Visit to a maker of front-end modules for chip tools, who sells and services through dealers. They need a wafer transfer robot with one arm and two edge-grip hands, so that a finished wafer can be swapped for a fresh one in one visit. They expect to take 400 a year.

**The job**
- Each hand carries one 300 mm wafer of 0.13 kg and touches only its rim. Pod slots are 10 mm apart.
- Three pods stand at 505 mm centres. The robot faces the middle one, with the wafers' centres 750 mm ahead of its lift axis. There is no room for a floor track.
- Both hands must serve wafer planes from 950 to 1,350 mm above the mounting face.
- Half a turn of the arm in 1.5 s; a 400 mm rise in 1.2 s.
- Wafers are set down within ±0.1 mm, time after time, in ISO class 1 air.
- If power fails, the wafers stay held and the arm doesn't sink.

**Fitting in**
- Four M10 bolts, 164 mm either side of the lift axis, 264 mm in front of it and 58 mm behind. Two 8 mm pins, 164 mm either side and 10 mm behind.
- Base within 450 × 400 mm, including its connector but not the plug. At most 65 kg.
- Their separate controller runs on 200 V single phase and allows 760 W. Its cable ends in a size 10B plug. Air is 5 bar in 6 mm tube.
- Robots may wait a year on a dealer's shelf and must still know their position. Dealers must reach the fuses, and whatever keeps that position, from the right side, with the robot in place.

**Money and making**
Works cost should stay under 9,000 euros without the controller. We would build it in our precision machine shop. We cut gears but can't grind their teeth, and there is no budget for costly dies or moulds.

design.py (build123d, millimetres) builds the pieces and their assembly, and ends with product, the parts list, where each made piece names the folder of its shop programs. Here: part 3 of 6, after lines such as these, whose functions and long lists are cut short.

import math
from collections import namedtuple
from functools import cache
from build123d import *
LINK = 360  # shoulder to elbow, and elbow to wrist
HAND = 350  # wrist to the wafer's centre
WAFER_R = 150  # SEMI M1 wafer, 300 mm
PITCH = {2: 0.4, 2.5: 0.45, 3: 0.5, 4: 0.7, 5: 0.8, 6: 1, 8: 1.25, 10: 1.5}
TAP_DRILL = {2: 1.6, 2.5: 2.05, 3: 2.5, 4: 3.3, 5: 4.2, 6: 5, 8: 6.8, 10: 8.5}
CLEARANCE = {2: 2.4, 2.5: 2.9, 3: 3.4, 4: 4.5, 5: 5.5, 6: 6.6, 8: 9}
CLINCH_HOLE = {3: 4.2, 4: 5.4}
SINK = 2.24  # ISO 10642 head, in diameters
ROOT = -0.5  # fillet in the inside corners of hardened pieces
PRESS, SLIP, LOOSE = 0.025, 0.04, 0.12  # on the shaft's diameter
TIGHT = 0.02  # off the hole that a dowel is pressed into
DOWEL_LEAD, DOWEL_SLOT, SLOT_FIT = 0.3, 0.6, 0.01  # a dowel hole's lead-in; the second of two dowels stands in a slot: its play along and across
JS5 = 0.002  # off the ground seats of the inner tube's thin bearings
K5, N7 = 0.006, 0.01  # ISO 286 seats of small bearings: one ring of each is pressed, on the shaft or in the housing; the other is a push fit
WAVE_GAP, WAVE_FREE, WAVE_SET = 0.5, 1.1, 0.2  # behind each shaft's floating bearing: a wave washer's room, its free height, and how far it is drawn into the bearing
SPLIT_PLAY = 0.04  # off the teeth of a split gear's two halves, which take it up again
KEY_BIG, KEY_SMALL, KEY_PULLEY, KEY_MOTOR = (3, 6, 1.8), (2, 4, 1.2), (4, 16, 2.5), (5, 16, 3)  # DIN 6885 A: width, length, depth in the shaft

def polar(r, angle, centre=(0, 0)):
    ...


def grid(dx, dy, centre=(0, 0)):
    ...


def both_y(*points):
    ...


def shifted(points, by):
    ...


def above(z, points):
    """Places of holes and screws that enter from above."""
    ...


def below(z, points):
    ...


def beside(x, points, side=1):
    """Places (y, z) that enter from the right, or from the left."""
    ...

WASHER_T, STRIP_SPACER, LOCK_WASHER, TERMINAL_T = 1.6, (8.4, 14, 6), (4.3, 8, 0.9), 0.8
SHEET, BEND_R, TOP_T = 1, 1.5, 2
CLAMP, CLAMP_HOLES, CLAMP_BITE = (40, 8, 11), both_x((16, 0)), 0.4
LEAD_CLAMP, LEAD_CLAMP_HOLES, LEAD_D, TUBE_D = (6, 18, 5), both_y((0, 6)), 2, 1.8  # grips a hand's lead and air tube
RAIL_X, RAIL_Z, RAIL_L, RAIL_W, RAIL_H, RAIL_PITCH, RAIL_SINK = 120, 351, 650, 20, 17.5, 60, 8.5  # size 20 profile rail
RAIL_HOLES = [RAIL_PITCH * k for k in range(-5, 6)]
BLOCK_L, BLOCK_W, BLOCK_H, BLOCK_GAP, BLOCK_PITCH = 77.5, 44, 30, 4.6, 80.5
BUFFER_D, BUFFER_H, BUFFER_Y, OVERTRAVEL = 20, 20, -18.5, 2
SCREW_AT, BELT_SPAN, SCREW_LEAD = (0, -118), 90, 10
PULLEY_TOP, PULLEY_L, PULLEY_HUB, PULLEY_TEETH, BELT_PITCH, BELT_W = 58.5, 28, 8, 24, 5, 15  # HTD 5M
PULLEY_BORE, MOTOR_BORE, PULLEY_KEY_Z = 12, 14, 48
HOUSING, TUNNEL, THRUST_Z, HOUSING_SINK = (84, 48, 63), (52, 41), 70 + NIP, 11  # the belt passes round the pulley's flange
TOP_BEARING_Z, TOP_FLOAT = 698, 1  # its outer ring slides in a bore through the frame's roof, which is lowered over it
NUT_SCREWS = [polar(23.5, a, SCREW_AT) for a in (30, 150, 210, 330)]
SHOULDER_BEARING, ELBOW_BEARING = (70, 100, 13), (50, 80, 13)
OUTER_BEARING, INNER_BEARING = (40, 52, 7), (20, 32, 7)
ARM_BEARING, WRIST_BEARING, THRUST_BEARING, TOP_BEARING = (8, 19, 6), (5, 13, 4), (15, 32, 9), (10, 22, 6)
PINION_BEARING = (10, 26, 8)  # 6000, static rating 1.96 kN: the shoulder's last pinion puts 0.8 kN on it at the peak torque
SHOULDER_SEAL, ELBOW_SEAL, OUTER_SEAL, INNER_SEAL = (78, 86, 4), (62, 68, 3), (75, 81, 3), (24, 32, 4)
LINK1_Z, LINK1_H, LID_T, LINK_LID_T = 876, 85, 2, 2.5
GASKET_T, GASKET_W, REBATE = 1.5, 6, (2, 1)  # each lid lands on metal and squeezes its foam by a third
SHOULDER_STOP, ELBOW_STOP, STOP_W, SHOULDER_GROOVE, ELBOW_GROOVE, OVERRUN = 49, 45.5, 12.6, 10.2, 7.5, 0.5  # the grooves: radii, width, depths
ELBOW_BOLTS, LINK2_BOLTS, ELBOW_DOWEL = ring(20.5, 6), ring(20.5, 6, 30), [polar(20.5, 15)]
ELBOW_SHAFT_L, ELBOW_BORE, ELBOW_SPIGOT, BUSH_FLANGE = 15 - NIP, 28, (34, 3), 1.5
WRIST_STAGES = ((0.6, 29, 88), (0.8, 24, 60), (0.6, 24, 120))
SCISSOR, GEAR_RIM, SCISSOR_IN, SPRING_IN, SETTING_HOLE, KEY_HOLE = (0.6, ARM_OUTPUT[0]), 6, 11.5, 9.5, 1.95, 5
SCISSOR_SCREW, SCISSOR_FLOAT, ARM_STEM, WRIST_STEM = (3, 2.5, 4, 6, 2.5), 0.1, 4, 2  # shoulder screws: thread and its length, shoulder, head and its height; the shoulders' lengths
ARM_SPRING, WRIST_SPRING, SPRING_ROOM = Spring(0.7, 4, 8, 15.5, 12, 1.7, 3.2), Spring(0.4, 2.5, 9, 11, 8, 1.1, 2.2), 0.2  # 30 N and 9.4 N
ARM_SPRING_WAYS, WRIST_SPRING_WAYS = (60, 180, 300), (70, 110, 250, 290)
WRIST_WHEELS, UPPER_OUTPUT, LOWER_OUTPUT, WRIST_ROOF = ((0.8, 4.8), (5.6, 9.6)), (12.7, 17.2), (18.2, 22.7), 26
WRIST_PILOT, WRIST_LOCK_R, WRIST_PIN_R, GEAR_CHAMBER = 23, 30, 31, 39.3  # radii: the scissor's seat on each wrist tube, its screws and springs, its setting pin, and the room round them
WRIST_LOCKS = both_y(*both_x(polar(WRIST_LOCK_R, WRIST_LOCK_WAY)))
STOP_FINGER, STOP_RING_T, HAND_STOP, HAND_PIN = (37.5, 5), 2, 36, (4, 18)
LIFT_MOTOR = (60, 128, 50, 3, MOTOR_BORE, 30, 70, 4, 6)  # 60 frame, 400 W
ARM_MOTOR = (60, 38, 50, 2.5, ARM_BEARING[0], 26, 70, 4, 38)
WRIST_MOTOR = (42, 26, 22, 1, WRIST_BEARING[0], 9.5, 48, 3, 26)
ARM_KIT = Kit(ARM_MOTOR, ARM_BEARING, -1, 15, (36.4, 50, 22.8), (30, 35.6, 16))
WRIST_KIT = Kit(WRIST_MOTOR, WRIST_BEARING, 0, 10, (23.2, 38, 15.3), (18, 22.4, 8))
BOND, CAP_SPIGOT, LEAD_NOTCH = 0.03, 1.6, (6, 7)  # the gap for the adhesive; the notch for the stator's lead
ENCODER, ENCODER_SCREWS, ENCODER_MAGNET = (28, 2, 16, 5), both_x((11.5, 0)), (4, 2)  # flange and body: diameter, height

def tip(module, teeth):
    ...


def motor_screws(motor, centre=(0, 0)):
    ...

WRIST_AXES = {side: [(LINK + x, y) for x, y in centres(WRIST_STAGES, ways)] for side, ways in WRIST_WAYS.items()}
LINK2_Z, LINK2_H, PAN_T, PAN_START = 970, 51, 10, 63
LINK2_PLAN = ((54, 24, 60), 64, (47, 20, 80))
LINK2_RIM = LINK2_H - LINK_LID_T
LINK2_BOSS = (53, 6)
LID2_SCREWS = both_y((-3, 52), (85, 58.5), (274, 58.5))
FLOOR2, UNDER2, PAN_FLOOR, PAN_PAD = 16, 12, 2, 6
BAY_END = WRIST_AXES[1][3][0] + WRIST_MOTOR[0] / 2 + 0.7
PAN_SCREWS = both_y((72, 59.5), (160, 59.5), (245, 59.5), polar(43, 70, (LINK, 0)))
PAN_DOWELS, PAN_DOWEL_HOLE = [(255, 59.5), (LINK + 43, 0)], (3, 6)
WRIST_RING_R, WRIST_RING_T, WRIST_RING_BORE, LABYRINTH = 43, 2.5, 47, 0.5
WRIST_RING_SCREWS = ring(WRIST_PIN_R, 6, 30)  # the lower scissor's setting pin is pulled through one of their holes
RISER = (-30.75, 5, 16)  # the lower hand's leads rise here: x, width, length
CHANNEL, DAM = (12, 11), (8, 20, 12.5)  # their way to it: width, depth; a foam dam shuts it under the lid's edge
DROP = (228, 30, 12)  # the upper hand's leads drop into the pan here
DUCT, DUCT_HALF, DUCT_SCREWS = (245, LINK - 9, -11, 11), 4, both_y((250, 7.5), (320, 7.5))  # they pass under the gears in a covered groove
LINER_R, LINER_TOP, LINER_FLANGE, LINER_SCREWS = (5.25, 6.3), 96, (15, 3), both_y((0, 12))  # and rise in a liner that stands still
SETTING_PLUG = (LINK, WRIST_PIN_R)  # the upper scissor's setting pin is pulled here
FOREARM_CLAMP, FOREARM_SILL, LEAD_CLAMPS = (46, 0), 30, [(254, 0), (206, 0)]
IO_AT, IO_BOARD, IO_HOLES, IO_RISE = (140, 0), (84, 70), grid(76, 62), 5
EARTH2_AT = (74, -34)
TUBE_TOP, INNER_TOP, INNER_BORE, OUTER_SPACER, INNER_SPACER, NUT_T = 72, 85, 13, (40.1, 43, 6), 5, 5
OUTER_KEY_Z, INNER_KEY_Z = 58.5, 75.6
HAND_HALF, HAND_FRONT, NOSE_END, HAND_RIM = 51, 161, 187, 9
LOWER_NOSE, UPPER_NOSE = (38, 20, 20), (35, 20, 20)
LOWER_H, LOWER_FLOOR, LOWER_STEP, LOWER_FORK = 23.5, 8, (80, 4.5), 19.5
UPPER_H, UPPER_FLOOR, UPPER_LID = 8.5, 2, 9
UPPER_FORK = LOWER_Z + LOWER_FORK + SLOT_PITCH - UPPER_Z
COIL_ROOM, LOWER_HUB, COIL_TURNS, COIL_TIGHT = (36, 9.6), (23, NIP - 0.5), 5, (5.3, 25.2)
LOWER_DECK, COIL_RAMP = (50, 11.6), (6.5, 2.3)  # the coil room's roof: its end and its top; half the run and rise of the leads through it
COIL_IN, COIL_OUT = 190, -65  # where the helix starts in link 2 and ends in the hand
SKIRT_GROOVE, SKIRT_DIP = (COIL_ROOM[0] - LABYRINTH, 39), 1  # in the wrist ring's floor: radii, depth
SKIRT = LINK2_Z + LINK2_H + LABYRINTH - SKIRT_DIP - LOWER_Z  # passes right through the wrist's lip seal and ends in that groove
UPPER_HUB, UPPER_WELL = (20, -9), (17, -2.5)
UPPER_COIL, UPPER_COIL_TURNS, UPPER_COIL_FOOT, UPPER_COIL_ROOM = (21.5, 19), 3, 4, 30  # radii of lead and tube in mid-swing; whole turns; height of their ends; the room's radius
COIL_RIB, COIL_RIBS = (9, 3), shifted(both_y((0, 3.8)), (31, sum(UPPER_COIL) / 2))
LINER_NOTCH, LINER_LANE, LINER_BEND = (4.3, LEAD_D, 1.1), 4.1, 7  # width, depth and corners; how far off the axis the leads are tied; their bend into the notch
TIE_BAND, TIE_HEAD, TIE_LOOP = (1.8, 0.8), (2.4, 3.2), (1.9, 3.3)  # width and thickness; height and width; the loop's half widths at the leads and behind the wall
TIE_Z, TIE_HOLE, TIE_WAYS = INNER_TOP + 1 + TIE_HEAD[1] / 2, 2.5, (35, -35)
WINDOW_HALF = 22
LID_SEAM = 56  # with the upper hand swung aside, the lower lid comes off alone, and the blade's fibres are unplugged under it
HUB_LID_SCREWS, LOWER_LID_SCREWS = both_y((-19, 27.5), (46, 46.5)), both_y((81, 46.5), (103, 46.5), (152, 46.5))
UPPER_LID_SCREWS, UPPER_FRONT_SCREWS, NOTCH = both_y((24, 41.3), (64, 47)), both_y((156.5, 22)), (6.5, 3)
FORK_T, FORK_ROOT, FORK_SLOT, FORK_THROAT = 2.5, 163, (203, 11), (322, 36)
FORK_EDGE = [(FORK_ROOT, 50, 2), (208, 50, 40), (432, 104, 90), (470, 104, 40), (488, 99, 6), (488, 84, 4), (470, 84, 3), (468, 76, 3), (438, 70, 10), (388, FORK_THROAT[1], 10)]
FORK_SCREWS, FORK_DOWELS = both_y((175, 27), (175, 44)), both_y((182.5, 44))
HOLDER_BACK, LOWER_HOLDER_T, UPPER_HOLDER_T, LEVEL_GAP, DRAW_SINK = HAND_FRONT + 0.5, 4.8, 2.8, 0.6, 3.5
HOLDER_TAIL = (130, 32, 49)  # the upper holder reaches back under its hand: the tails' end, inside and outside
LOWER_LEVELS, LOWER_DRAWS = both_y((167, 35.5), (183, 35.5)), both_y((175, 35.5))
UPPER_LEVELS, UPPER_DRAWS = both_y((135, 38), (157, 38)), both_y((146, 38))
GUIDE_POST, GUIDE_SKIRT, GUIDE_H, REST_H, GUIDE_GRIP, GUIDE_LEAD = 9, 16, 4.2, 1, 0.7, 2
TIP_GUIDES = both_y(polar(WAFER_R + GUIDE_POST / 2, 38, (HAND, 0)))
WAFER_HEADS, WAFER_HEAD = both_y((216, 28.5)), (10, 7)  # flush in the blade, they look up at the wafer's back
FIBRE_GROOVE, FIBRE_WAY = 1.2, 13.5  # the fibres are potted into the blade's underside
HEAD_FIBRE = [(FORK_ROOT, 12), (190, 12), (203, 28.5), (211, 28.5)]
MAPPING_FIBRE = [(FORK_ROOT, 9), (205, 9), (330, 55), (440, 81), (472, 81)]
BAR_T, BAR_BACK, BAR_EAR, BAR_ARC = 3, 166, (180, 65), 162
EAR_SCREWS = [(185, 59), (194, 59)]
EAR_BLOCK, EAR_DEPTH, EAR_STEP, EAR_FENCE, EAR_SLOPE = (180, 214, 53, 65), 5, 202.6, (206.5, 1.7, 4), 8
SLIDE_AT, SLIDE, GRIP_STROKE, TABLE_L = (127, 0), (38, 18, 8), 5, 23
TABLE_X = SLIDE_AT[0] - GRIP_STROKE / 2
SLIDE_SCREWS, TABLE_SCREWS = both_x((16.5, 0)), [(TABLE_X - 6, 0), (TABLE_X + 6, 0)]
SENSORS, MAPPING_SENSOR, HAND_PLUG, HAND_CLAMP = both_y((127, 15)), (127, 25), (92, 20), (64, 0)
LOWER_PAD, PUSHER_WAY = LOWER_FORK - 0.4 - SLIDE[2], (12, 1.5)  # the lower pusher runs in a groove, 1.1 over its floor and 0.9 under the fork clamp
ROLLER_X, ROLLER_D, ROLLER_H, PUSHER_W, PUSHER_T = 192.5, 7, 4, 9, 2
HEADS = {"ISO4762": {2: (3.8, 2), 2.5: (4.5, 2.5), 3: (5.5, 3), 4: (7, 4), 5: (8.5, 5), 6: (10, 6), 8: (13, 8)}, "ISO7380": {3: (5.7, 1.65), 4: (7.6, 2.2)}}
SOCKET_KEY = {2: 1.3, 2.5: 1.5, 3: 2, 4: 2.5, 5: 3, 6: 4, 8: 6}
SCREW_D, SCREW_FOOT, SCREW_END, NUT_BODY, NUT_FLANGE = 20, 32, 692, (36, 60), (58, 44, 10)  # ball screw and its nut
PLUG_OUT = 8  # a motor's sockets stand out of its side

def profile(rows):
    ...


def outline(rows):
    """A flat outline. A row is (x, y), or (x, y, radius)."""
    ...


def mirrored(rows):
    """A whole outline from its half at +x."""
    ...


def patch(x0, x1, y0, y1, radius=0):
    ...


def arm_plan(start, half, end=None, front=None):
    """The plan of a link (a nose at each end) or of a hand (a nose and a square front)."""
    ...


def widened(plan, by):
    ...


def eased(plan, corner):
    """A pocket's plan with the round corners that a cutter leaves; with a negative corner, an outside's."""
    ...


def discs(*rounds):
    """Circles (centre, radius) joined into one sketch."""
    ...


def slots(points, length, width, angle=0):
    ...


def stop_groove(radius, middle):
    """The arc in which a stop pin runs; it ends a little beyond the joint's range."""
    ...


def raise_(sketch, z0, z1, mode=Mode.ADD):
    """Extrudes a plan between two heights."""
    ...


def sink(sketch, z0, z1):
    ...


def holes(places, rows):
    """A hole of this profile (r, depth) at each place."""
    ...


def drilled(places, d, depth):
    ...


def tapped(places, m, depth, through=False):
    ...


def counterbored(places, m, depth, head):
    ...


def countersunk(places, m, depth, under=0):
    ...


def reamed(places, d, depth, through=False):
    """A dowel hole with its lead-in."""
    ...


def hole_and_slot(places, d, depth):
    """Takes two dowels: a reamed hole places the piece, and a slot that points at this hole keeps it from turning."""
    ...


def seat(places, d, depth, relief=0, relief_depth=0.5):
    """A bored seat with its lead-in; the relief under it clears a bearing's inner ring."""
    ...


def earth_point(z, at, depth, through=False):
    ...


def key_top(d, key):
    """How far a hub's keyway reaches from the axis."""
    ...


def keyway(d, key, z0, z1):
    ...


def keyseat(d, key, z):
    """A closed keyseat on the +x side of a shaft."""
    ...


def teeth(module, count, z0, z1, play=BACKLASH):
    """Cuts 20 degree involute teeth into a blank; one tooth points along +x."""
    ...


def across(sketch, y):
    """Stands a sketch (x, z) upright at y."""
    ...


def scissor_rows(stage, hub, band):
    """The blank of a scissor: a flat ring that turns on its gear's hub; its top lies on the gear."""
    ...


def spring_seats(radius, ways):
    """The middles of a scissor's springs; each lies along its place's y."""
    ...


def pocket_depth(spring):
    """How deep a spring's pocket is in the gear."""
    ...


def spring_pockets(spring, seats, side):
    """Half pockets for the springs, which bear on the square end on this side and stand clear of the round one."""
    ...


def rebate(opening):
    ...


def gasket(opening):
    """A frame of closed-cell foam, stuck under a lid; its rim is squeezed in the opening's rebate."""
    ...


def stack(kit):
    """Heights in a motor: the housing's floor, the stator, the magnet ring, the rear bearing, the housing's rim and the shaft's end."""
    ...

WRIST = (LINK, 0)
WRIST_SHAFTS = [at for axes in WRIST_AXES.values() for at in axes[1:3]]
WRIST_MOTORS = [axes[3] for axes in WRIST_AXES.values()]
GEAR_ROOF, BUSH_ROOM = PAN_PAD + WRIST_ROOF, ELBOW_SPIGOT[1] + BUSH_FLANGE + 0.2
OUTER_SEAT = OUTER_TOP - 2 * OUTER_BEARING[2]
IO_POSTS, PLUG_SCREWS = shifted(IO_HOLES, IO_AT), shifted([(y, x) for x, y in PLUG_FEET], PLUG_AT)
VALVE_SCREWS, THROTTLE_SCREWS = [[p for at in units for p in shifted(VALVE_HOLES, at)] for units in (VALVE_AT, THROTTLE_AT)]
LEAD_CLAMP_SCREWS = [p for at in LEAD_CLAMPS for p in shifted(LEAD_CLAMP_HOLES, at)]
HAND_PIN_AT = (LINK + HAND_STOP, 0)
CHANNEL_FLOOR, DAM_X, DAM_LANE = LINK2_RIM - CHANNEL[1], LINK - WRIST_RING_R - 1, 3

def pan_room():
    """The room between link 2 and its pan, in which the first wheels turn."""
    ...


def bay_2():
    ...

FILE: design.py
def make_link_2():
    with BuildPart() as link:
        raise_(arm_plan(*LINK2_PLAN), PAN_T, LINK2_RIM)
        raise_(discs(((0, 0), LINK2_BOSS[0])), LINK2_BOSS[1], PAN_T)
        raise_(arm_plan(*LINK2_PLAN) - patch(-LINK, LINK, -LINK, LINK) - discs((WRIST, WRIST_RING_R + 0.3)), LINK2_RIM, LINK2_H)
        # motor bay above the web, gear chamber under the wrist
        sink(bay_2(), FLOOR2, LINK2_RIM)
        sink(rebate(bay_2()), LINK2_RIM - REBATE[1], LINK2_RIM)
        raise_(discs((EARTH2_AT, 6), *[(at, 3.5) for at in IO_POSTS]), FLOOR2, FLOOR2 + IO_RISE)
        raise_(slots([FOREARM_CLAMP], CLAMP[0] + 2, CLAMP[1], 90), FLOOR2, FOREARM_SILL)
        sink(pan_room(), PAN_T, UNDER2)
        sink(discs((WRIST, GEAR_CHAMBER), *[pair for axes in WRIST_AXES.values() for pair in ((axes[1], 26.5), (axes[2], 11.3))]), UNDER2, GEAR_ROOF)
        sink(slots([(DROP[0], 0)], *DROP[1:]), UNDER2, FLOOR2)
        sink(patch(BAY_END - 10, LINK + RISER[0] + RISER[1] / 2, -CHANNEL[0] / 2, CHANNEL[0] / 2, 3.5), CHANNEL_FLOOR, LINK2_RIM)
        sink(slots([(DAM_X, 0)], DAM[1] + DAM[0], DAM[0], 90), CHANNEL_FLOOR, LINK2_RIM)
        sink(stop_groove(ELBOW_STOP, 180), LINK2_BOSS[1], LINK2_BOSS[1] + ELBOW_GROOVE)
        seat(below(LINK2_BOSS[1], [(0, 0)]), ELBOW_SPIGOT[0], BUSH_ROOM, ELBOW_BORE, FLOOR2 - LINK2_BOSS[1] - BUSH_ROOM)
        drilled(above(FLOOR2, LINK2_BOLTS), CLEARANCE[4], FLOOR2 - LINK2_BOSS[1])
        reamed(below(LINK2_BOSS[1], ELBOW_DOWEL), 3, 4.5)
        seat(above(LINK2_RIM, [WRIST]), OUTER_BEARING[1], LINK2_RIM - OUTER_SEAT, WRIST_RING_BORE, OUTER_SEAT - GEAR_ROOF)
        seat(below(GEAR_ROOF, WRIST_SHAFTS), WRIST_BEARING[1] - N7, WRIST_BEARING[2], 9)
        seat(above(FLOOR2, WRIST_MOTORS), WRIST_MOTOR[2], FLOOR2 - UNDER2)
        tapped(above(FLOOR2, [p for at in WRIST_MOTORS for p in motor_screws(WRIST_MOTOR, at)] + PLUG_SCREWS + VALVE_SCREWS + THROTTLE_SCREWS), 3, FLOOR2 - PAN_T, through=True)
        earth_point(FLOOR2 + IO_RISE, EARTH2_AT, FLOOR2 + IO_RISE - PAN_T, through=True)
        tapped(above(FOREARM_SILL, shifted([(y, x) for x, y in CLAMP_HOLES], FOREARM_CLAMP)), 3, 7)
        tapped(above(FLOOR2, LEAD_CLAMP_SCREWS), 3, FLOOR2 - UNDER2, through=True)
        reamed(below(GEAR_ROOF, [HAND_PIN_AT]), HAND_PIN[0] - TIGHT, LINK2_RIM - GEAR_ROOF, through=True)
        holes(above(LINK2_RIM, shifted(WRIST_RING_SCREWS, WRIST)), [(1.5, 0), (1.5, 7.5), (TAP_DRILL[3] / 2, 7.5), (TAP_DRILL[3] / 2, LINK2_RIM - GEAR_ROOF)])
        tapped(above(FLOOR2 + IO_RISE, IO_POSTS), 3, FLOOR2 + IO_RISE - UNDER2, through=True)
        tapped(above(LINK2_RIM, LID2_SCREWS) + below(PAN_T, PAN_SCREWS), 3, 7.5)
        reamed(below(PAN_T, PAN_DOWELS), 3 - TIGHT, 4.5)
    return link.part


def make_wrist_pan():
    with BuildPart() as pan:
        raise_(arm_plan(*LINK2_PLAN), 0, PAN_T)
        sink(patch(-LINK, PAN_START, -LINK, LINK), 0, PAN_T)
        sink(eased(pan_room() - discs((HAND_PIN_AT, 5)), 3.5), PAN_PAD, PAN_T)
        sink(patch(PAN_START + 6, DUCT[0] - 2, -55, 55, 8) + patch(DROP[0], LINK + LINER_R[0], -DUCT_HALF, DUCT_HALF, 3.5), PAN_FLOOR, PAN_PAD)
        sink(patch(DROP[0], DUCT[1] + 0.2, DUCT[2] - 0.2, DUCT[3] + 0.2, 3.5), PAN_PAD - SHEET, PAN_PAD)
        seat(above(PAN_PAD, WRIST_SHAFTS), WRIST_BEARING[1], WRIST_BEARING[2] + WAVE_GAP)
        countersunk(below(0, PAN_SCREWS), 3, PAN_T)
        hole_and_slot(above(PAN_T, PAN_DOWELS), *PAN_DOWEL_HOLE)
        reamed(above(PAN_T, [HAND_PIN_AT]), HAND_PIN[0] - TIGHT, PAN_T, through=True)
        tapped(above(PAN_PAD - SHEET, DUCT_SCREWS), 2, PAN_PAD - SHEET, through=True)
        tapped(above(PAN_PAD, shifted(LINER_SCREWS, WRIST)), 2.5, PAN_PAD, through=True)
        tapped(above(PAN_PAD, [SETTING_PLUG]), 4, PAN_PAD, through=True)
    return pan.part


def make_duct_cover():
    with BuildPart() as cover:
        raise_(patch(*DUCT, 3.5), 0, SHEET)
        drilled(above(SHEET, DUCT_SCREWS), CLEARANCE[2], SHEET)
    return cover.part

def make_link_2_lid():
    with BuildPart() as lid:
        raise_(arm_plan(*LINK2_PLAN), 0, LINK_LID_T)
        sink(patch(LINK - 0.3, 2 * LINK, -LINK, LINK), 0, LINK_LID_T)  # it slides out from under the hands
        sink(discs((WRIST, WRIST_RING_R + 0.3)), 0, LINK_LID_T)
        drilled(above(LINK_LID_T, LID2_SCREWS), CLEARANCE[3], LINK_LID_T)
    return lid.part


def make_link_2_gasket():
    return gasket(bay_2())


def make_channel_dam():  # closed-cell foam, which the lid and the wrist ring squeeze on the leads
    with BuildPart() as foam:
        raise_(patch(-DAM[1] / 2, DAM[1] / 2, 0, DAM[2]), 0, DAM[0])
        sink(patch(DAM_LANE - LEAD_D - 0.05, DAM_LANE + LEAD_D + 0.05, 0, LEAD_D), 0, DAM[0])
    return foam.part


RING_NECK, RING_RELIEF, RING_TOP = OUTER_SPACER[1] / 2 + LABYRINTH, 1, WRIST_RING_T + OUTER_SEAL[2]
WRIST_RING = [(WRIST_RING_BORE / 2, 0, 0.3), (WRIST_RING_R, 0, 0.3), (WRIST_RING_R, RING_TOP, 0.5), (OUTER_SEAL[1] / 2, RING_TOP, 0.4), (OUTER_SEAL[1] / 2, WRIST_RING_T),
              (RING_NECK, WRIST_RING_T, 0.3), (RING_NECK, RING_RELIEF), (WRIST_RING_BORE / 2, RING_RELIEF)]


def make_wrist_ring():  # clamps the bearings, keeps their grease behind a narrow gap, and holds the seal round the lower hand's skirt
    with BuildPart() as clamp:
        revolve(profile(WRIST_RING), Axis.Z)
        sink(discs(((0, 0), SKIRT_GROOVE[1])) - discs(((0, 0), SKIRT_GROOVE[0])), WRIST_RING_T - SKIRT_DIP, WRIST_RING_T)
        countersunk(above(WRIST_RING_T, WRIST_RING_SCREWS), 3, WRIST_RING_T)
        sink(slots([(RISER[0], 0)], RISER[2], RISER[1], 90), 0, WRIST_RING_T)
    return clamp.part


# The scissors face away from each other: the lower hand's lies on top of its gear, the upper hand's under its own.
WRIST_SCISSOR_T, WRIST_SEATS = WRIST_STEM - SCISSOR_FLOAT, spring_seats(WRIST_LOCK_R, WRIST_SPRING_WAYS)
LOWER_BAND = (PAN_PAD + LOWER_OUTPUT[0], PAN_PAD + LOWER_OUTPUT[1] - WRIST_SCISSOR_T)
UPPER_UNDER = PAN_PAD + UPPER_OUTPUT[0]
UPPER_BAND = (UPPER_UNDER + WRIST_SCISSOR_T, PAN_PAD + UPPER_OUTPUT[1])
STOP_RING_Z = (PAN_PAD + LOWER_OUTPUT[1] + 0.8, UPPER_UNDER - 0.6 - STOP_RING_T)
# The upper stop ring is a wide disc, whose centre of mass lies 3.2 from the axis, well inside the liner's collar; the inner tube's foot keeps it level from above.
UPPER_DISC, INNER_FOOT = 17, STOP_RING_Z[1] + STOP_RING_T + 0.3
WRIST_TIP, OUTER_SHOULDER = tip(*WRIST_STAGES[2][::2]), 21.8
INNER_SEATS = (LOWER_BAND[0], TUBE_TOP - INNER_SEAL[2] - 0.5 - INNER_BEARING[2])
# The inner tube's bearings stand back to back on two ground shoulders. Their inner rings' distance is measured in the tube under 60 N, and the sleeve is ground to it within 0.002.
SLEEVE_L = round(INNER_SEATS[1] - INNER_SEATS[0] - INNER_BEARING[2], 1)
INNER_SLEEVE = [(r, z, 0.2) for r, z in ((10.05, 0), (11.9, 0), (11.9, SLEEVE_L), (10.05, SLEEVE_L))]
OUTER_THREAD, INNER_THREAD = (40, 1.5, TUBE_TOP, 64.5), (20, 1, INNER_TOP, 77.5)
NEST_R = (INNER_BEARING[1] - JS5) / 2
OUTER_TUBE = [(NEST_R, LOWER_BAND[0], 0.4), (WRIST_TIP, LOWER_BAND[0], 0.2), (WRIST_TIP, LOWER_BAND[1], 0.2), (WRIST_PILOT, LOWER_BAND[1], ROOT), (WRIST_PILOT, STOP_RING_Z[0], 0.2),
              (OUTER_SHOULDER, STOP_RING_Z[0]), (OUTER_SHOULDER, OUTER_SEAT, 0.3), (OUTER_BEARING[0] / 2, OUTER_SEAT),
              (OUTER_BEARING[0] / 2, TUBE_TOP, 1), (NEST_R, TUBE_TOP, 0.4), (NEST_R, INNER_SEATS[1]), (14, INNER_SEATS[1]),
              (14, INNER_SEATS[0] + INNER_BEARING[2]), (NEST_R, INNER_SEATS[0] + INNER_BEARING[2])]
INNER_TUBE = [(INNER_BORE / 2, INNER_FOOT, 1), (WRIST_PILOT, INNER_FOOT, 0.3), (WRIST_PILOT, UPPER_BAND[0], ROOT), (WRIST_TIP, UPPER_BAND[0], 0.2), (WRIST_TIP, UPPER_BAND[1], 0.2),
              (11.8, UPPER_BAND[1], ROOT), (11.8, INNER_SEATS[0], 0.2), (INNER_BEARING[0] / 2, INNER_SEATS[0]), (INNER_BEARING[0] / 2, INNER_TOP, 0.7), (INNER_BORE / 2, INNER_TOP, 1)]
WRIST_SCISSOR_BAND = (-WRIST_SCISSOR_T, 0)
WRIST_SCISSOR = scissor_rows(WRIST_STAGES[2], WRIST_PILOT, WRIST_SCISSOR_BAND)


def wrist_tube(rows, band, d, key_z, side):
    """side: 1 if its scissor lies on top of the gear, -1 if under it."""
    face = band[side > 0]
    with BuildPart() as tube:
        revolve(profile(rows), Axis.Z)
        teeth(*WRIST_STAGES[2][::2], *band, SPLIT_PLAY)
        keyseat(d, KEY_BIG, key_z)
        tapped(above(band[1], WRIST_LOCKS), SCISSOR_SCREW[0], band[1] - band[0], through=True)
        drilled(above(band[1], [(-WRIST_PIN_R, 0)]), SETTING_HOLE, band[1] - band[0])
        sink(spring_pockets(WRIST_SPRING, WRIST_SEATS, side), *sorted((face, face - side * pocket_depth(WRIST_SPRING))))
    return tube.part


def make_outer_tube():
    return wrist_tube(OUTER_TUBE, LOWER_BAND, OUTER_BEARING[0], OUTER_KEY_Z, 1)


def make_inner_tube():
    return wrist_tube(INNER_TUBE, UPPER_BAND, INNER_BEARING[0], INNER_KEY_Z, -1)


def make_inner_sleeve():
    with BuildPart() as sleeve:
        revolve(profile(INNER_SLEEVE), Axis.Z)
    return sleeve.part


@cache
def make_wrist_scissor():
    with BuildPart() as gear:
        revolve(profile(WRIST_SCISSOR), Axis.Z)
        teeth(*WRIST_STAGES[2][::2], *WRIST_SCISSOR_BAND, SPLIT_PLAY)
        drilled(above(0, WRIST_LOCKS), CLEARANCE[SCISSOR_SCREW[2]], WRIST_SCISSOR_T)
        drilled(above(0, [(-WRIST_PIN_R, 0)]), SETTING_HOLE, WRIST_SCISSOR_T)
        sink(spring_pockets(WRIST_SPRING, WRIST_SEATS, 1), -WRIST_SPRING.sunk, 0)
    return gear.part


def stop_ring(shaft, outside):
    with BuildPart() as stop:
        with BuildSketch() as plan:
            Circle(outside)
            Rectangle(*STOP_FINGER, align=(Align.MIN, Align.CENTER))
            fillet(plan.vertices().filter_by_position(Axis.X, 0, STOP_FINGER[0] - 1).filter_by(lambda v: abs(v.Y) > 1), 1.5)
            Circle(shaft + 0.2, mode=Mode.SUBTRACT)
        extrude(amount=STOP_RING_T)
    return stop.part


def make_lower_stop_ring():
    return stop_ring(OUTER_SHOULDER, OUTER_SHOULDER + 4.5)


def make_upper_stop_ring():
    return stop_ring(LINER_R[1], UPPER_DISC)


LINER_COLLAR, LINER_H = (9, STOP_RING_Z[1] - PAN_PAD), LINER_TOP - PAN_PAD
WRIST_LINER = [(LINER_R[0], 0, 1.5), (LINER_FLANGE[0], 0, 0.3), (*LINER_FLANGE, 0.3), (LINER_COLLAR[0], LINER_FLANGE[1]), (*LINER_COLLAR, 0.3), (LINER_R[1], LINER_COLLAR[1]),
               (LINER_R[1], LINER_H, 0.4), (LINER_R[0], LINER_H, 0.4)]
TIE_HOLES = [Rot(0, 0, angle) * beside(LINER_R[1], [(0, TIE_Z - PAN_PAD)])[0] for angle in TIE_WAYS]


def make_wrist_liner():  # keeps the upper hand's leads off the turning tube, holds the fixed end of their coils, and carries the stop ring
    width, depth, corner = LINER_NOTCH
    with BuildPart() as liner:
        revolve(profile(WRIST_LINER), Axis.Z)
        drilled(above(LINER_FLANGE[1], LINER_SCREWS), CLEARANCE[2.5], LINER_FLANGE[1])
        drilled(TIE_HOLES, TIE_HOLE, TIE_HOLE)
        extrude(Plane.YZ * patch(-width / 2, width / 2, LINER_H - depth, LINER_H + depth, corner), amount=-LINER_FLANGE[0], mode=Mode.SUBTRACT)
    return liner.part


# ================================================================ hands
HAND_FIXINGS = shifted(SLIDE_SCREWS, SLIDE_AT) + SENSORS + [HAND_PLUG]
HAND_CLAMP_SCREWS = shifted(LEAD_CLAMP_HOLES, HAND_CLAMP)
UPPER_FIXINGS = HAND_FIXINGS + HAND_CLAMP_SCREWS + [MAPPING_SENSOR]
COIL_WAY = COIL_OUT + 15


def hand_plan(nose, rim=0):
    return arm_plan((nose[0] - rim, *nose[1:]), HAND_HALF - rim, front=HAND_FRONT - rim)


def make_lower_hand():
    (step_x, step_z), (deck_x, deck_z), nose = LOWER_STEP, LOWER_DECK, LOWER_FORK - LOWER_HOLDER_T - LEVEL_GAP
    with BuildPart() as body:
        raise_(hand_plan(LOWER_NOSE), 0, LOWER_H)
        sink(patch(step_x, LINK, -LINK, LINK), 0, step_z)
        raise_(patch(HAND_FRONT - 10, NOSE_END, -HAND_HALF, HAND_HALF, 2), step_z, nose)
        sink(hand_plan(LOWER_NOSE, HAND_RIM), deck_z, LOWER_H)
        sink(patch(deck_x, HAND_FRONT - HAND_RIM, HAND_RIM - HAND_HALF, HAND_HALF - HAND_RIM, 3.5), LOWER_PAD, deck_z)
        for s in (1, -1):
            sink(patch(40, HAND_FRONT - HAND_RIM, s * 28, s * (HAND_HALF - HAND_RIM), 3.5), LOWER_FLOOR, deck_z)
        sink(patch(HAND_FRONT - 20, NOSE_END, -WINDOW_HALF, WINDOW_HALF), LOWER_FORK - PUSHER_WAY[1], LOWER_H)
        raise_(discs(((0, 0), OUTER_SEAL[0] / 2)), SKIRT, 0)
        sink(discs(((0, 0), COIL_ROOM[0])), SKIRT, COIL_ROOM[1])
        raise_(discs(((0, 0), LOWER_HUB[0])), LOWER_HUB[1], COIL_ROOM[1])
        sink(slots([polar(-RISER[0], COIL_WAY)], RISER[2], RISER[1], COIL_WAY + 90), COIL_ROOM[1], deck_z)  # the coil's way into the housing
        seat(below(LOWER_HUB[1], [(0, 0)]), OUTER_BEARING[0], deck_z - LOWER_HUB[1])
        keyway(OUTER_BEARING[0], KEY_BIG, LOWER_HUB[1], deck_z)
        countersunk(below(step_z, HAND_FIXINGS), 2.5, LOWER_PAD - step_z)
        countersunk(below(0, HAND_CLAMP_SCREWS), 2.5, LOWER_PAD)
        counterbored(below(step_z, LOWER_DRAWS), 3, nose - step_z, DRAW_SINK)
        tapped(above(nose, LOWER_LEVELS), 3, nose - step_z, through=True)
        tapped(above(LOWER_H, HUB_LID_SCREWS + LOWER_LID_SCREWS), 2.5, 7)
    return body.part


def lower_cover(x0, x1, screws):
    raise_(hand_plan(LOWER_NOSE) & patch(x0, x1, -LINK, LINK), 0, LID_T)
    countersunk(above(LID_T, screws), 2.5, LID_T)


def make_lower_lid():
    with BuildPart() as lid:
        lower_cover(LID_SEAM + 0.3, LINK, LOWER_LID_SCREWS)
    return lid.part


def make_hub_lid():
    with BuildPart() as lid:
        lower_cover(-LINK, LID_SEAM, HUB_LID_SCREWS)
        drilled(above(LID_T, [(0, 0)]), 2 * UPPER_HUB[0] + 1, LID_T)
    return lid.part


def make_upper_hand():
    (end, inside, outside), roof = HOLDER_TAIL, UPPER_FORK + LEVEL_GAP
    with BuildPart() as body:
        raise_(hand_plan(UPPER_NOSE), 0, UPPER_H)
        raise_(patch(HAND_FRONT - 10, HAND_FRONT, -HAND_HALF, HAND_HALF), 0, roof + 1)
        raise_(discs(((0, 0), UPPER_HUB[0])), UPPER_HUB[1], 0)
        sink(eased(hand_plan(UPPER_NOSE, HAND_RIM) - [patch(end - 3, LINK, s * (inside - 2.5), s * LINK, 3) for s in (1, -1)], 3), UPPER_FLOOR, UPPER_H)
        sink(discs(((0, 0), UPPER_COIL_ROOM)), UPPER_FLOOR, UPPER_H)
        raise_(slots(COIL_RIBS, *COIL_RIB), UPPER_FLOOR, UPPER_H)
        for s in (1, -1):  # the holder's tails lie in these
            sink(patch(end - 0.5, NOSE_END, s * (inside - 0.5), s * (outside + 0.5), 3.5), 0, roof)
        sink(discs(((0, 0), UPPER_WELL[0])), UPPER_WELL[1], UPPER_FLOOR)
        sink(patch(HAND_FRONT - 20, NOSE_END, -FIBRE_WAY, FIBRE_WAY), UPPER_FLOOR, UPPER_H)
        seat(below(UPPER_HUB[1], [(0, 0)]), INNER_BEARING[0], UPPER_WELL[1] - UPPER_HUB[1])
        keyway(INNER_BEARING[0], KEY_BIG, UPPER_HUB[1], UPPER_WELL[1])
        countersunk(below(0, UPPER_FIXINGS), 2.5, UPPER_FLOOR)
        countersunk(below(0, UPPER_FRONT_SCREWS), 2.5, UPPER_H)
        drilled(above(UPPER_H, UPPER_DRAWS), CLEARANCE[3], UPPER_H - roof)
        tapped(above(UPPER_H, UPPER_LEVELS), 3, UPPER_H - roof, through=True)
        tapped(above(UPPER_H, UPPER_LID_SCREWS), 2.5, UPPER_H, through=True)
    return body.part


def blade_seat(thickness):
    """A holder's holes for its blade, which lies on z = 0."""
    tapped(above(0, FORK_SCREWS), 3, thickness, through=True)
    reamed(above(0, FORK_DOWELS), 3 - TIGHT, thickness, through=True)


def make_lower_holder():
    with BuildPart() as holder:
        raise_(patch(HOLDER_BACK, NOSE_END, -HAND_HALF, HAND_HALF, 2), -LOWER_HOLDER_T, 0)
        sink(patch(HAND_FRONT, LINK, -PUSHER_WAY[0] / 2, PUSHER_WAY[0] / 2), -PUSHER_WAY[1], 0)
        blade_seat(LOWER_HOLDER_T)
        tapped(above(0, LOWER_DRAWS), 3, LOWER_HOLDER_T, through=True)
    return holder.part


def make_upper_holder():
    end, inside, outside = HOLDER_TAIL
    side = [(HOLDER_BACK, inside, 1), (end, inside, 3), (end, outside, 3), (HOLDER_BACK, outside, 0.5), (HOLDER_BACK, HAND_HALF, 1), (NOSE_END, HAND_HALF, 2)]
    with BuildPart() as holder:
        raise_(outline(side + [(x, -y, radius) for x, y, radius in side[::-1]]), -UPPER_HOLDER_T, 0)
        blade_seat(UPPER_HOLDER_T)
        tapped(above(0, UPPER_DRAWS), 3, UPPER_HOLDER_T, through=True)
    return holder.part


def make_upper_lid():
    with BuildPart() as lid:
        raise_(hand_plan(UPPER_NOSE), 0, UPPER_LID)
        sink(hand_plan(UPPER_NOSE, HAND_RIM), 0, UPPER_LID - LID_T)
        sink(discs(((0, 0), UPPER_COIL_ROOM)), 0, UPPER_LID - LID_T)
        sink(patch(HAND_FRONT - 20, NOSE_END, -8, 8), 0, UPPER_LID - LID_T)
        sink(slots([(x, y + math.copysign(5, y)) for x, y in UPPER_LID_SCREWS], NOTCH[0] + 10, NOTCH[0], 90), UPPER_LID - NOTCH[1], UPPER_LID)
        drilled(below(0, UPPER_LID_SCREWS), CLEARANCE[2.5], UPPER_LID - NOTCH[1])
        tapped(below(0, UPPER_FRONT_SCREWS), 2.5, 5)
    return lid.part


def wafer_head_plan():
    return patch(-WAFER_HEAD[0] / 2, WAFER_HEAD[0] / 2, -WAFER_HEAD[1] / 2, WAFER_HEAD[1] / 2, 1)


def groove(path, width):
    with BuildSketch() as cut:
        with BuildLine():
            FilletPolyline(*path, radius=10)
            offset(amount=width / 2)
        make_face()
    return cut.sketch


@cache
def make_fork():  # a ground alumina blade, as the ceramics trade sells them; with a wafer its tips sink 0.26, and with its guides it takes 6.7 of the 9.2 between two wafers
    throat, half = FORK_THROAT
    side = FORK_EDGE + [(throat + half, half)]
    with BuildPart() as fork:
        raise_(outline(side + [(row[0], -row[1], *row[2:]) for row in side[::-1]]), 0, FORK_T)
        sink(discs(((throat + half, 0), half)), 0, FORK_T)
        sink(patch(HAND_FRONT - 10, FORK_SLOT[0], -FORK_SLOT[1] / 2, FORK_SLOT[1] / 2, 4), 0, FORK_T)
        drilled(above(FORK_T, FORK_SCREWS), CLEARANCE[3], FORK_T)
        drilled(above(FORK_T, FORK_DOWELS[:1]), 3 + SLIP, FORK_T)
        sink(slots(FORK_DOWELS[1:], 3 + SLIP + DOWEL_SLOT, 3 + SLIP, 90), 0, FORK_T)
        for at in WAFER_HEADS:
            sink(wafer_head_plan().moved(Pos(*at)), 0, FORK_T)
        for path in (HEAD_FIBRE, MAPPING_FIBRE):
            for s in (1, -1):
                sink(groove([(x, s * y) for x, y in path], FIBRE_GROOVE), 0, FIBRE_GROOVE)
        tapped(above(FORK_T, TIP_GUIDES), 2, FORK_T, through=True)
    return fork.part


@cache
def make_fork_clamp():
    ear_x, ear_y = BAR_EAR
    side = [(BAR_BACK, HAND_HALF, 1.5), (ear_x, HAND_HALF, 1.5), (ear_x, ear_y, 1.5), (HAND - WAFER_R + 1, ear_y)]
    with BuildPart() as bar:
        raise_(outline(side + [(row[0], -row[1], *row[2:]) for row in side[::-1]]), 0, BAR_T)
        sink(discs(((HAND, 0), BAR_ARC)), 0, BAR_T)
        sink(patch(HAND_FRONT, BAR_BACK + 12, -WINDOW_HALF + 1, WINDOW_HALF - 1, 3), 0, BAR_T)
        countersunk(above(BAR_T, FORK_SCREWS), 3, BAR_T)
        countersunk(above(BAR_T, both_y(*EAR_SCREWS)), 2, BAR_T)
    return bar.part


EAR_MIDDLE = (EAR_BLOCK[2] + EAR_BLOCK[3]) / 2


@cache
def make_rear_guide():
    x0, x1, half = *EAR_BLOCK[:2], (EAR_BLOCK[3] - EAR_BLOCK[2]) / 2
    fence, lead, top = EAR_FENCE
    rim = HAND - math.sqrt(WAFER_R ** 2 - EAR_BLOCK[2] ** 2)
    toe, heel = [REST_H + (rim - x) * math.tan(math.radians(EAR_SLOPE)) for x in (x1, fence)]
    side = outline([(x0, -EAR_DEPTH), (EAR_STEP, -EAR_DEPTH), (EAR_STEP, -FORK_T, 1.6), (x1, -FORK_T), (x1, toe), (fence, heel, 1.6), (fence - lead, top), (EAR_STEP, top), (EAR_STEP, 0, 1.6), (x0, 0)])
    with BuildPart() as guide:
        extrude(across(side, 0), amount=half, both=True)
        tapped(above(0, [(x, 0) for x, _ in EAR_SCREWS]), 2, EAR_DEPTH, through=True)
    return guide.part


TIP_GUIDE = [(0, 0), (GUIDE_SKIRT / 2, 0), (GUIDE_SKIRT / 2, REST_H - 0.5), (GUIDE_POST / 2, REST_H), (GUIDE_POST / 2, REST_H + GUIDE_GRIP), (GUIDE_POST / 2 - GUIDE_LEAD, GUIDE_H), (0, GUIDE_H)]
ROLLER = [(0, 0), (ROLLER_D / 2, 0), (ROLLER_D / 2, ROLLER_H, 0.3), (0, ROLLER_H)]


@cache
def make_tip_guide():
    with BuildPart() as guide:
        revolve(profile(TIP_GUIDE), Axis.Z)
        countersunk(above(GUIDE_H, [(0, 0)]), 2, GUIDE_H)
    return guide.part


@cache
def make_pusher_tip():
    with BuildPart() as roller:
        revolve(profile(ROLLER), Axis.Z)
        countersunk(above(ROLLER_H, [(0, 0)]), 2, ROLLER_H)
    return roller.part


@cache
def make_pusher():
    tail = TABLE_X - TABLE_L / 2
    with BuildPart() as pusher:
        raise_(slots([((tail + ROLLER_X + PUSHER_W / 2) / 2, 0)], ROLLER_X + PUSHER_W / 2 - tail, PUSHER_W), 0, PUSHER_T)
        countersunk(above(PUSHER_T, TABLE_SCREWS), 2, PUSHER_T)
        tapped(above(PUSHER_T, [(ROLLER_X, 0)]), 2, PUSHER_T, through=True)
    return pusher.part


# ================================================================ bought parts
def turned(rows):
    with BuildPart() as part:
        revolve(profile(rows), Axis.Z)
    return part.part


@cache
def make_screw(standard, m, length):
    """A socket screw: cap, button, countersunk or set."""
    r, edge = m / 2, 0.6 * PITCH[m]
    shank = [(0, -length), (r, -length, edge)]
    with BuildPart() as screw:
        if standard in HEADS:
            head, top = HEADS[standard][m]
            if standard == "ISO4762":
                revolve(profile(shank + [(r, 0), (head / 2, 0), (head / 2, top, 0.1 * m), (0, top)]), Axis.Z)
            else:
                with BuildSketch(Plane.XZ) as dome:
                    with BuildLine():
                        Polyline((0.4 * m, top), (0, top), (0, -length), (r - edge, -length), (r, edge - length), (r, 0), (head / 2, 0), (head / 2, 0.15 * top))
                        RadiusArc((head / 2, 0.15 * top), (0.4 * m, top), -m)
                    make_face()
                revolve(dome.sketch, Axis.Z)
        else:
            top, head = 0, SINK * r if standard == "ISO10642" else r
            revolve(profile(shank + ([(r, r - head)] if head > r else []) + [(head, 0), (0, 0)]), Axis.Z)
        with BuildSketch(Plane.XY.offset(top)):
            RegularPolygon(SOCKET_KEY[m] / 2 * {"ISO4762": 1.2, "ISO4026": 0.8}.get(standard, 1), 6, major_radius=False)
        extrude(amount=-0.35 * m, mode=Mode.SUBTRACT)
    return screw.part


@cache
def make_shoulder_screw(stem):
    """Its shoulder stands on z = 0."""
    m, length, shoulder, head, height = SCISSOR_SCREW
    with BuildPart() as screw:
        revolve(profile([(0, -length), (m / 2, -length, 0.3), (m / 2, 0), (shoulder / 2, 0), (shoulder / 2, stem), (head / 2, stem), (head / 2, stem + height, 0.2), (0, stem + height)]), Axis.Z)
        with BuildSketch(Plane.XY.offset(stem + height)):
            RegularPolygon(SOCKET_KEY[m] / 2, 6, major_radius=False)
        extrude(amount=-0.5 * m, mode=Mode.SUBTRACT)
    return screw.part


def make_coil_potting():
    """Seals the leads into the roof of the coil's room, and anchors the coil's end."""
    with BuildPart() as potting:
        raise_(slots([(0, 0)], RISER[2], RISER[1], 90), (COIL_ROOM[1] - LOWER_DECK[1]) / 2, (LOWER_DECK[1] - COIL_ROOM[1]) / 2)
        extrude(Plane((0, 0, 0), (1, 0, 0), (0, *COIL_RAMP)) * slots([(0, 0)], 2 * LEAD_D + 0.2, LEAD_D + 0.1), amount=RISER[2], both=True, mode=Mode.SUBTRACT)
    return potting.part


def make_cable_tie():
    """Passes through the liner's two holes and draws the leads against its wall."""
    front, back = LINER_LANE - TUBE_D / 2, LINER_R[1]
    loop = outline([(front, -TIE_LOOP[0], 1), (back, -TIE_LOOP[1], 0.5), (back, TIE_LOOP[1], 0.5), (front, TIE_LOOP[0], 1)])
    with BuildPart() as tie:
        raise_(widened(loop, TIE_BAND[1]) - loop, -TIE_BAND[0] / 2, TIE_BAND[0] / 2)
        raise_(patch(back, back + TIE_HEAD[0], -TIE_HEAD[1] / 2, TIE_HEAD[1] / 2), -TIE_HEAD[1] / 2, TIE_HEAD[1] / 2)
    return tie.part


@cache
def make_dowel(d, length):
    return turned([(0, 0), (d / 2, 0, 0.1 * d), (d / 2, length, 0.1 * d), (0, length)])


@cache
def make_hex_bolt(m, length, flats, head):
    with BuildPart() as bolt:
        revolve(profile([(0, -length), (m / 2, -length, 0.6 * PITCH[m]), (m / 2, 0), (0, 0)]), Axis.Z)
        with BuildSketch():
            RegularPolygon(flats / 2, 6, major_radius=False)
        extrude(amount=head)
    return bolt.part


@cache
def make_ring(bore, outside, height):
    """A washer, a spacer or a standoff."""
    return turned([(bore / 2, 0), (outside / 2, 0), (outside / 2, height), (bore / 2, height)])


def make_wave_washer(bearing):
    return make_ring(round(0.8 * bearing[1], 1), bearing[1] - 0.4, WAVE_GAP + WAVE_SET)


@cache
def make_clinch_nut():
    return turned([(2, -0.9), (CLINCH_HOLE[4] / 2, -0.9), (CLINCH_HOLE[4] / 2, 0), (3.95, 0), (3.95, 2), (2, 2)])


@cache
def make_hex_nut(m, flats, height):
    with BuildPart() as nut:
        with BuildSketch():
            RegularPolygon(flats / 2, 6, major_radius=False)
            Circle(m / 2, mode=Mode.SUBTRACT)
        extrude(amount=height)
    return nut.part


@cache
def make_ring_terminal():
    with BuildPart() as terminal:
        raise_(discs(((0, 0), 4)), 0, TERMINAL_T)
        raise_(patch(-13, -2, -2, 2), 0, TERMINAL_T)
        raise_(patch(-13, -7, -2, 2), 0, 3.6)
        drilled(above(TERMINAL_T, [(0, 0)]), 4.3, TERMINAL_T)
    return terminal.part


def make_locknut(size, face):
    """A slotted locknut; its face at z = 0 is this wide."""
    bore, outside, height = size
    with BuildPart() as nut:
        revolve(profile([(bore / 2, 0), (face / 2, 0), (outside / 2, 1), (outside / 2, height, 0.4), (bore / 2, height)]), Axis.Z)
        with PolarLocations(outside / 2, 4, 45):
            Box(3, 4, 3 * height, mode=Mode.SUBTRACT)
    return nut.part


@cache
def make_key(key):
    """A parallel key that stands along z, its underside at x = 0."""
    with BuildPart() as part:
        extrude(Plane((0, 0, 0), (0, 0, 1), (1, 0, 0)) * slots([(0, 0)], key[1], key[0]), amount=key[0])
    return part.part


def parting(size):
    """The radius at which a bearing's rings meet."""
    return size[0] / 2 + (size[1] - size[0]) * (0.237 if size in (SHOULDER_BEARING, ELBOW_BEARING) else 0.16)


def roller_track(size, r):
    """The V in which crossed rollers run, or the deep groove whose balls lock a small bearing's rings together"""
    rise = {SHOULDER_BEARING: 3.5, ELBOW_BEARING: 3.5, PINION_BEARING: -1.4, TOP_BEARING: -1, ARM_BEARING: -1, WRIST_BEARING: -0.8}.get(size)
    return [(r, size[2] / 2 + abs(rise)), (r + rise, size[2] / 2), (r, size[2] / 2 - abs(rise))] if rise else []


@cache
def make_inner_ring(size):
    r = parting(size)
    return turned([(r, 0), (size[0] / 2, 0, 0.3), (size[0] / 2, size[2], 0.3), (r, size[2]), *roller_track(size, r)])


@cache
def make_outer_ring(size):
    r = parting(size) + 0.2
    return turned([(r, 0), (size[1] / 2, 0, 0.3), (size[1] / 2, size[2], 0.3), (r, size[2]), *roller_track(size, r)])


def make_lip_seal(size):
    r, outside, w = size[0] / 2, size[1] / 2, size[2]
    return turned([(r + 0.8, 0), (outside, 0, 0.3), (outside, w, 0.3), (outside - 1, w), (outside - 1, 1), (r + 1.4, 1), (r + 1, w), (r, 0.7 * w)])


def rail_section(play):
    w, waist, h = RAIL_W / 2 + play, 7.3 + play, RAIL_H
    return outline(mirrored([(w, -play), (w, 0.45 * h), (waist, 0.58 * h), (waist, 0.68 * h), (w, 0.8 * h), (w, h - 1 + play), (w - 1, h + play)]))

@cache
def make_rail():
    with BuildPart() as rail:
        extrude(across(rail_section(0), 0), amount=RAIL_L / 2, both=True)
        holes(above(RAIL_H, [(0, y) for y in RAIL_HOLES]), [(4.75, 0), (4.75, RAIL_SINK), (3, RAIL_SINK), (3, RAIL_H)])
    return rail.part


@cache
def make_rail_block():
    with BuildPart() as block:
        raise_(patch(-BLOCK_W / 2, BLOCK_W / 2, -25.25, 25.25), BLOCK_GAP, BLOCK_H)
        raise_(patch(0.6 - BLOCK_W / 2, BLOCK_W / 2 - 0.6, -BLOCK_L / 2, BLOCK_L / 2), BLOCK_GAP, BLOCK_H - 1.3)
        extrude(across(rail_section(0.05), 0), amount=BLOCK_L, both=True, mode=Mode.SUBTRACT)
        drilled(above(BLOCK_H, grid(32, 36)), 5, 6)
    return block.part


@cache
def make_buffer():
    return turned([(0, -10), (3, -10, 0.6), (3, 0), (BUFFER_D / 2, 0), (BUFFER_D / 2, BUFFER_H, 1), (0, BUFFER_H)])


def make_ball_screw():
    journal, thrust_top, top = THRUST_BEARING[0] / 2, THRUST_Z + 2 * THRUST_BEARING[2], TOP_BEARING_Z + TOP_BEARING[2] + 0.5
    with BuildPart() as screw:
        revolve(profile([(0, SCREW_FOOT), (PULLEY_BORE / 2, SCREW_FOOT, 0.5), (PULLEY_BORE / 2, PULLEY_TOP), (journal, PULLEY_TOP, 0.6), (journal, thrust_top), (SCREW_D / 2, thrust_top),
                         (SCREW_D / 2, SCREW_END, 1), (6.8, SCREW_END), (6.8, TOP_BEARING_Z), (TOP_BEARING[0] / 2, TOP_BEARING_Z), (TOP_BEARING[0] / 2, top, 0.5), (0, top)]), Axis.Z)
        keyseat(PULLEY_BORE, KEY_PULLEY, PULLEY_KEY_Z)
    return screw.part


def make_ball_nut():
    with BuildPart() as nut:
        with BuildSketch():
            Circle(NUT_FLANGE[0] / 2)
            Rectangle(*NUT_FLANGE[:2], mode=Mode.INTERSECT)
        extrude(amount=-NUT_FLANGE[2])
        raise_(discs(((0, 0), NUT_BODY[0] / 2)), -NUT_BODY[1], 0)
        drilled(above(0, [(0, 0)]), SCREW_D + 0.4, NUT_BODY[1])
        drilled(above(0, shifted(NUT_SCREWS, (0, -SCREW_AT[1]))), CLEARANCE[5], NUT_FLANGE[2])
    return nut.part


PITCH_R = PULLEY_TEETH * BELT_PITCH / (2 * math.pi)


@cache
def make_pulley(bore, key, flanges):
    """With one flange, the far end is open: the pulley goes straight into its belt."""
    r, end = PITCH_R - 0.572, PULLEY_L - 1.5
    far = [(r, end), (21, end), (21, PULLEY_L)] if flanges == 2 else [(r, PULLEY_L, 0.6)]
    with BuildPart() as pulley:
        revolve(profile([(bore / 2, 0), (13.5, 0), (13.5, PULLEY_HUB), (21, PULLEY_HUB), (21, PULLEY_HUB + 1.5), (r, PULLEY_HUB + 1.5), *far, (bore / 2, PULLEY_L)]), Axis.Z)
        with BuildSketch() as grooves:
            with PolarLocations(r, PULLEY_TEETH):
                add(outline([(0.3, 1.63), (-2.16, 1.53, 1.4), (-2.16, -1.53, 1.4), (0.3, -1.63)]))
        sink(grooves.sketch, PULLEY_HUB + 1.5, end if flanges == 2 else PULLEY_L)
        keyway(bore, key, 0, PULLEY_L)
        drilled(beside(13.5, [(0, PULLEY_HUB / 2)]), 5, 13.7 - key_top(bore, key))
    return pulley.part


def belt_point(s, h):
    """The point that lies s along the belt and h outside its pitch line."""
    half = BELT_SPAN + math.pi * PITCH_R
    side, s = (1, s) if s < half else (-1, s - half)
    x, y = (s, PITCH_R + h) if s < BELT_SPAN else polar(PITCH_R + h, 90 - math.degrees((s - BELT_SPAN) / PITCH_R), (BELT_SPAN, 0))
    return side * (x - BELT_SPAN / 2), side * y


def make_belt():
    tooth = [(-1.8, 0), (-1.4, 0.97), (-1.05, 1.6), (-0.55, 1.94), (0.55, 1.94), (1.05, 1.6), (1.4, 0.97), (1.8, 0)]
    count = 2 * BELT_SPAN // BELT_PITCH + PULLEY_TEETH
    with BuildPart() as belt:
        raise_(slots([(0, 0)], BELT_SPAN + 2 * PITCH_R + 2.3, 2 * PITCH_R + 2.3), -BELT_W / 2, BELT_W / 2)
        sink(outline([belt_point((k + 0.5) * BELT_PITCH + u, -0.55 - depth) for k in range(count) for u, depth in tooth]), -BELT_W / 2, BELT_W / 2)
    return belt.part


def motor_sockets(motor):
    """Where a motor's power and encoder leads end."""
    if motor == LIFT_MOTOR:
        return [(motor[0] / 2 - 16, motor[0] / 2 + PLUG_OUT, z) for z in (0.35 * motor[1], motor[1] - 8)]
    kit = ARM_KIT if motor == ARM_MOTOR else WRIST_KIT
    return [(0, kit.stator[1] / 2, stack(kit).rim - LEAD_NOTCH[1] + 2.5), (0, ENCODER[0] / 2, motor[1] + ENCODER[3] / 2)]


@cache
def make_motor(motor):
    """A servo motor's case: its flange lies on z = 0 and its shaft points down."""
    side, length, pilot, pilot_h, shaft, _, _, m, flange = motor
    with BuildPart() as case:
        raise_(patch(-side / 2, side / 2, -side / 2, side / 2, 3), 0, length)
        raise_(discs(((0, 0), (pilot - SLIP) / 2)), -pilot_h, 0)
        for x, y in motor_screws(motor):  # the corners are cut back for the screws
            sink(patch(x - math.copysign(m + 0.3, x), 2 * x, y - math.copysign(m + 0.3, y), 2 * y, m), flange, length)
        drilled(below(0, motor_screws(motor)), CLEARANCE[m], flange)
        drilled(below(-pilot_h, [(0, 0)]), shaft + 0.05, pilot_h + length - 8)
        with Locations(*[(x, y - PLUG_OUT / 2, z) for x, y, z in motor_sockets(motor)]):
            Box(12, PLUG_OUT, 9)
    return case.part
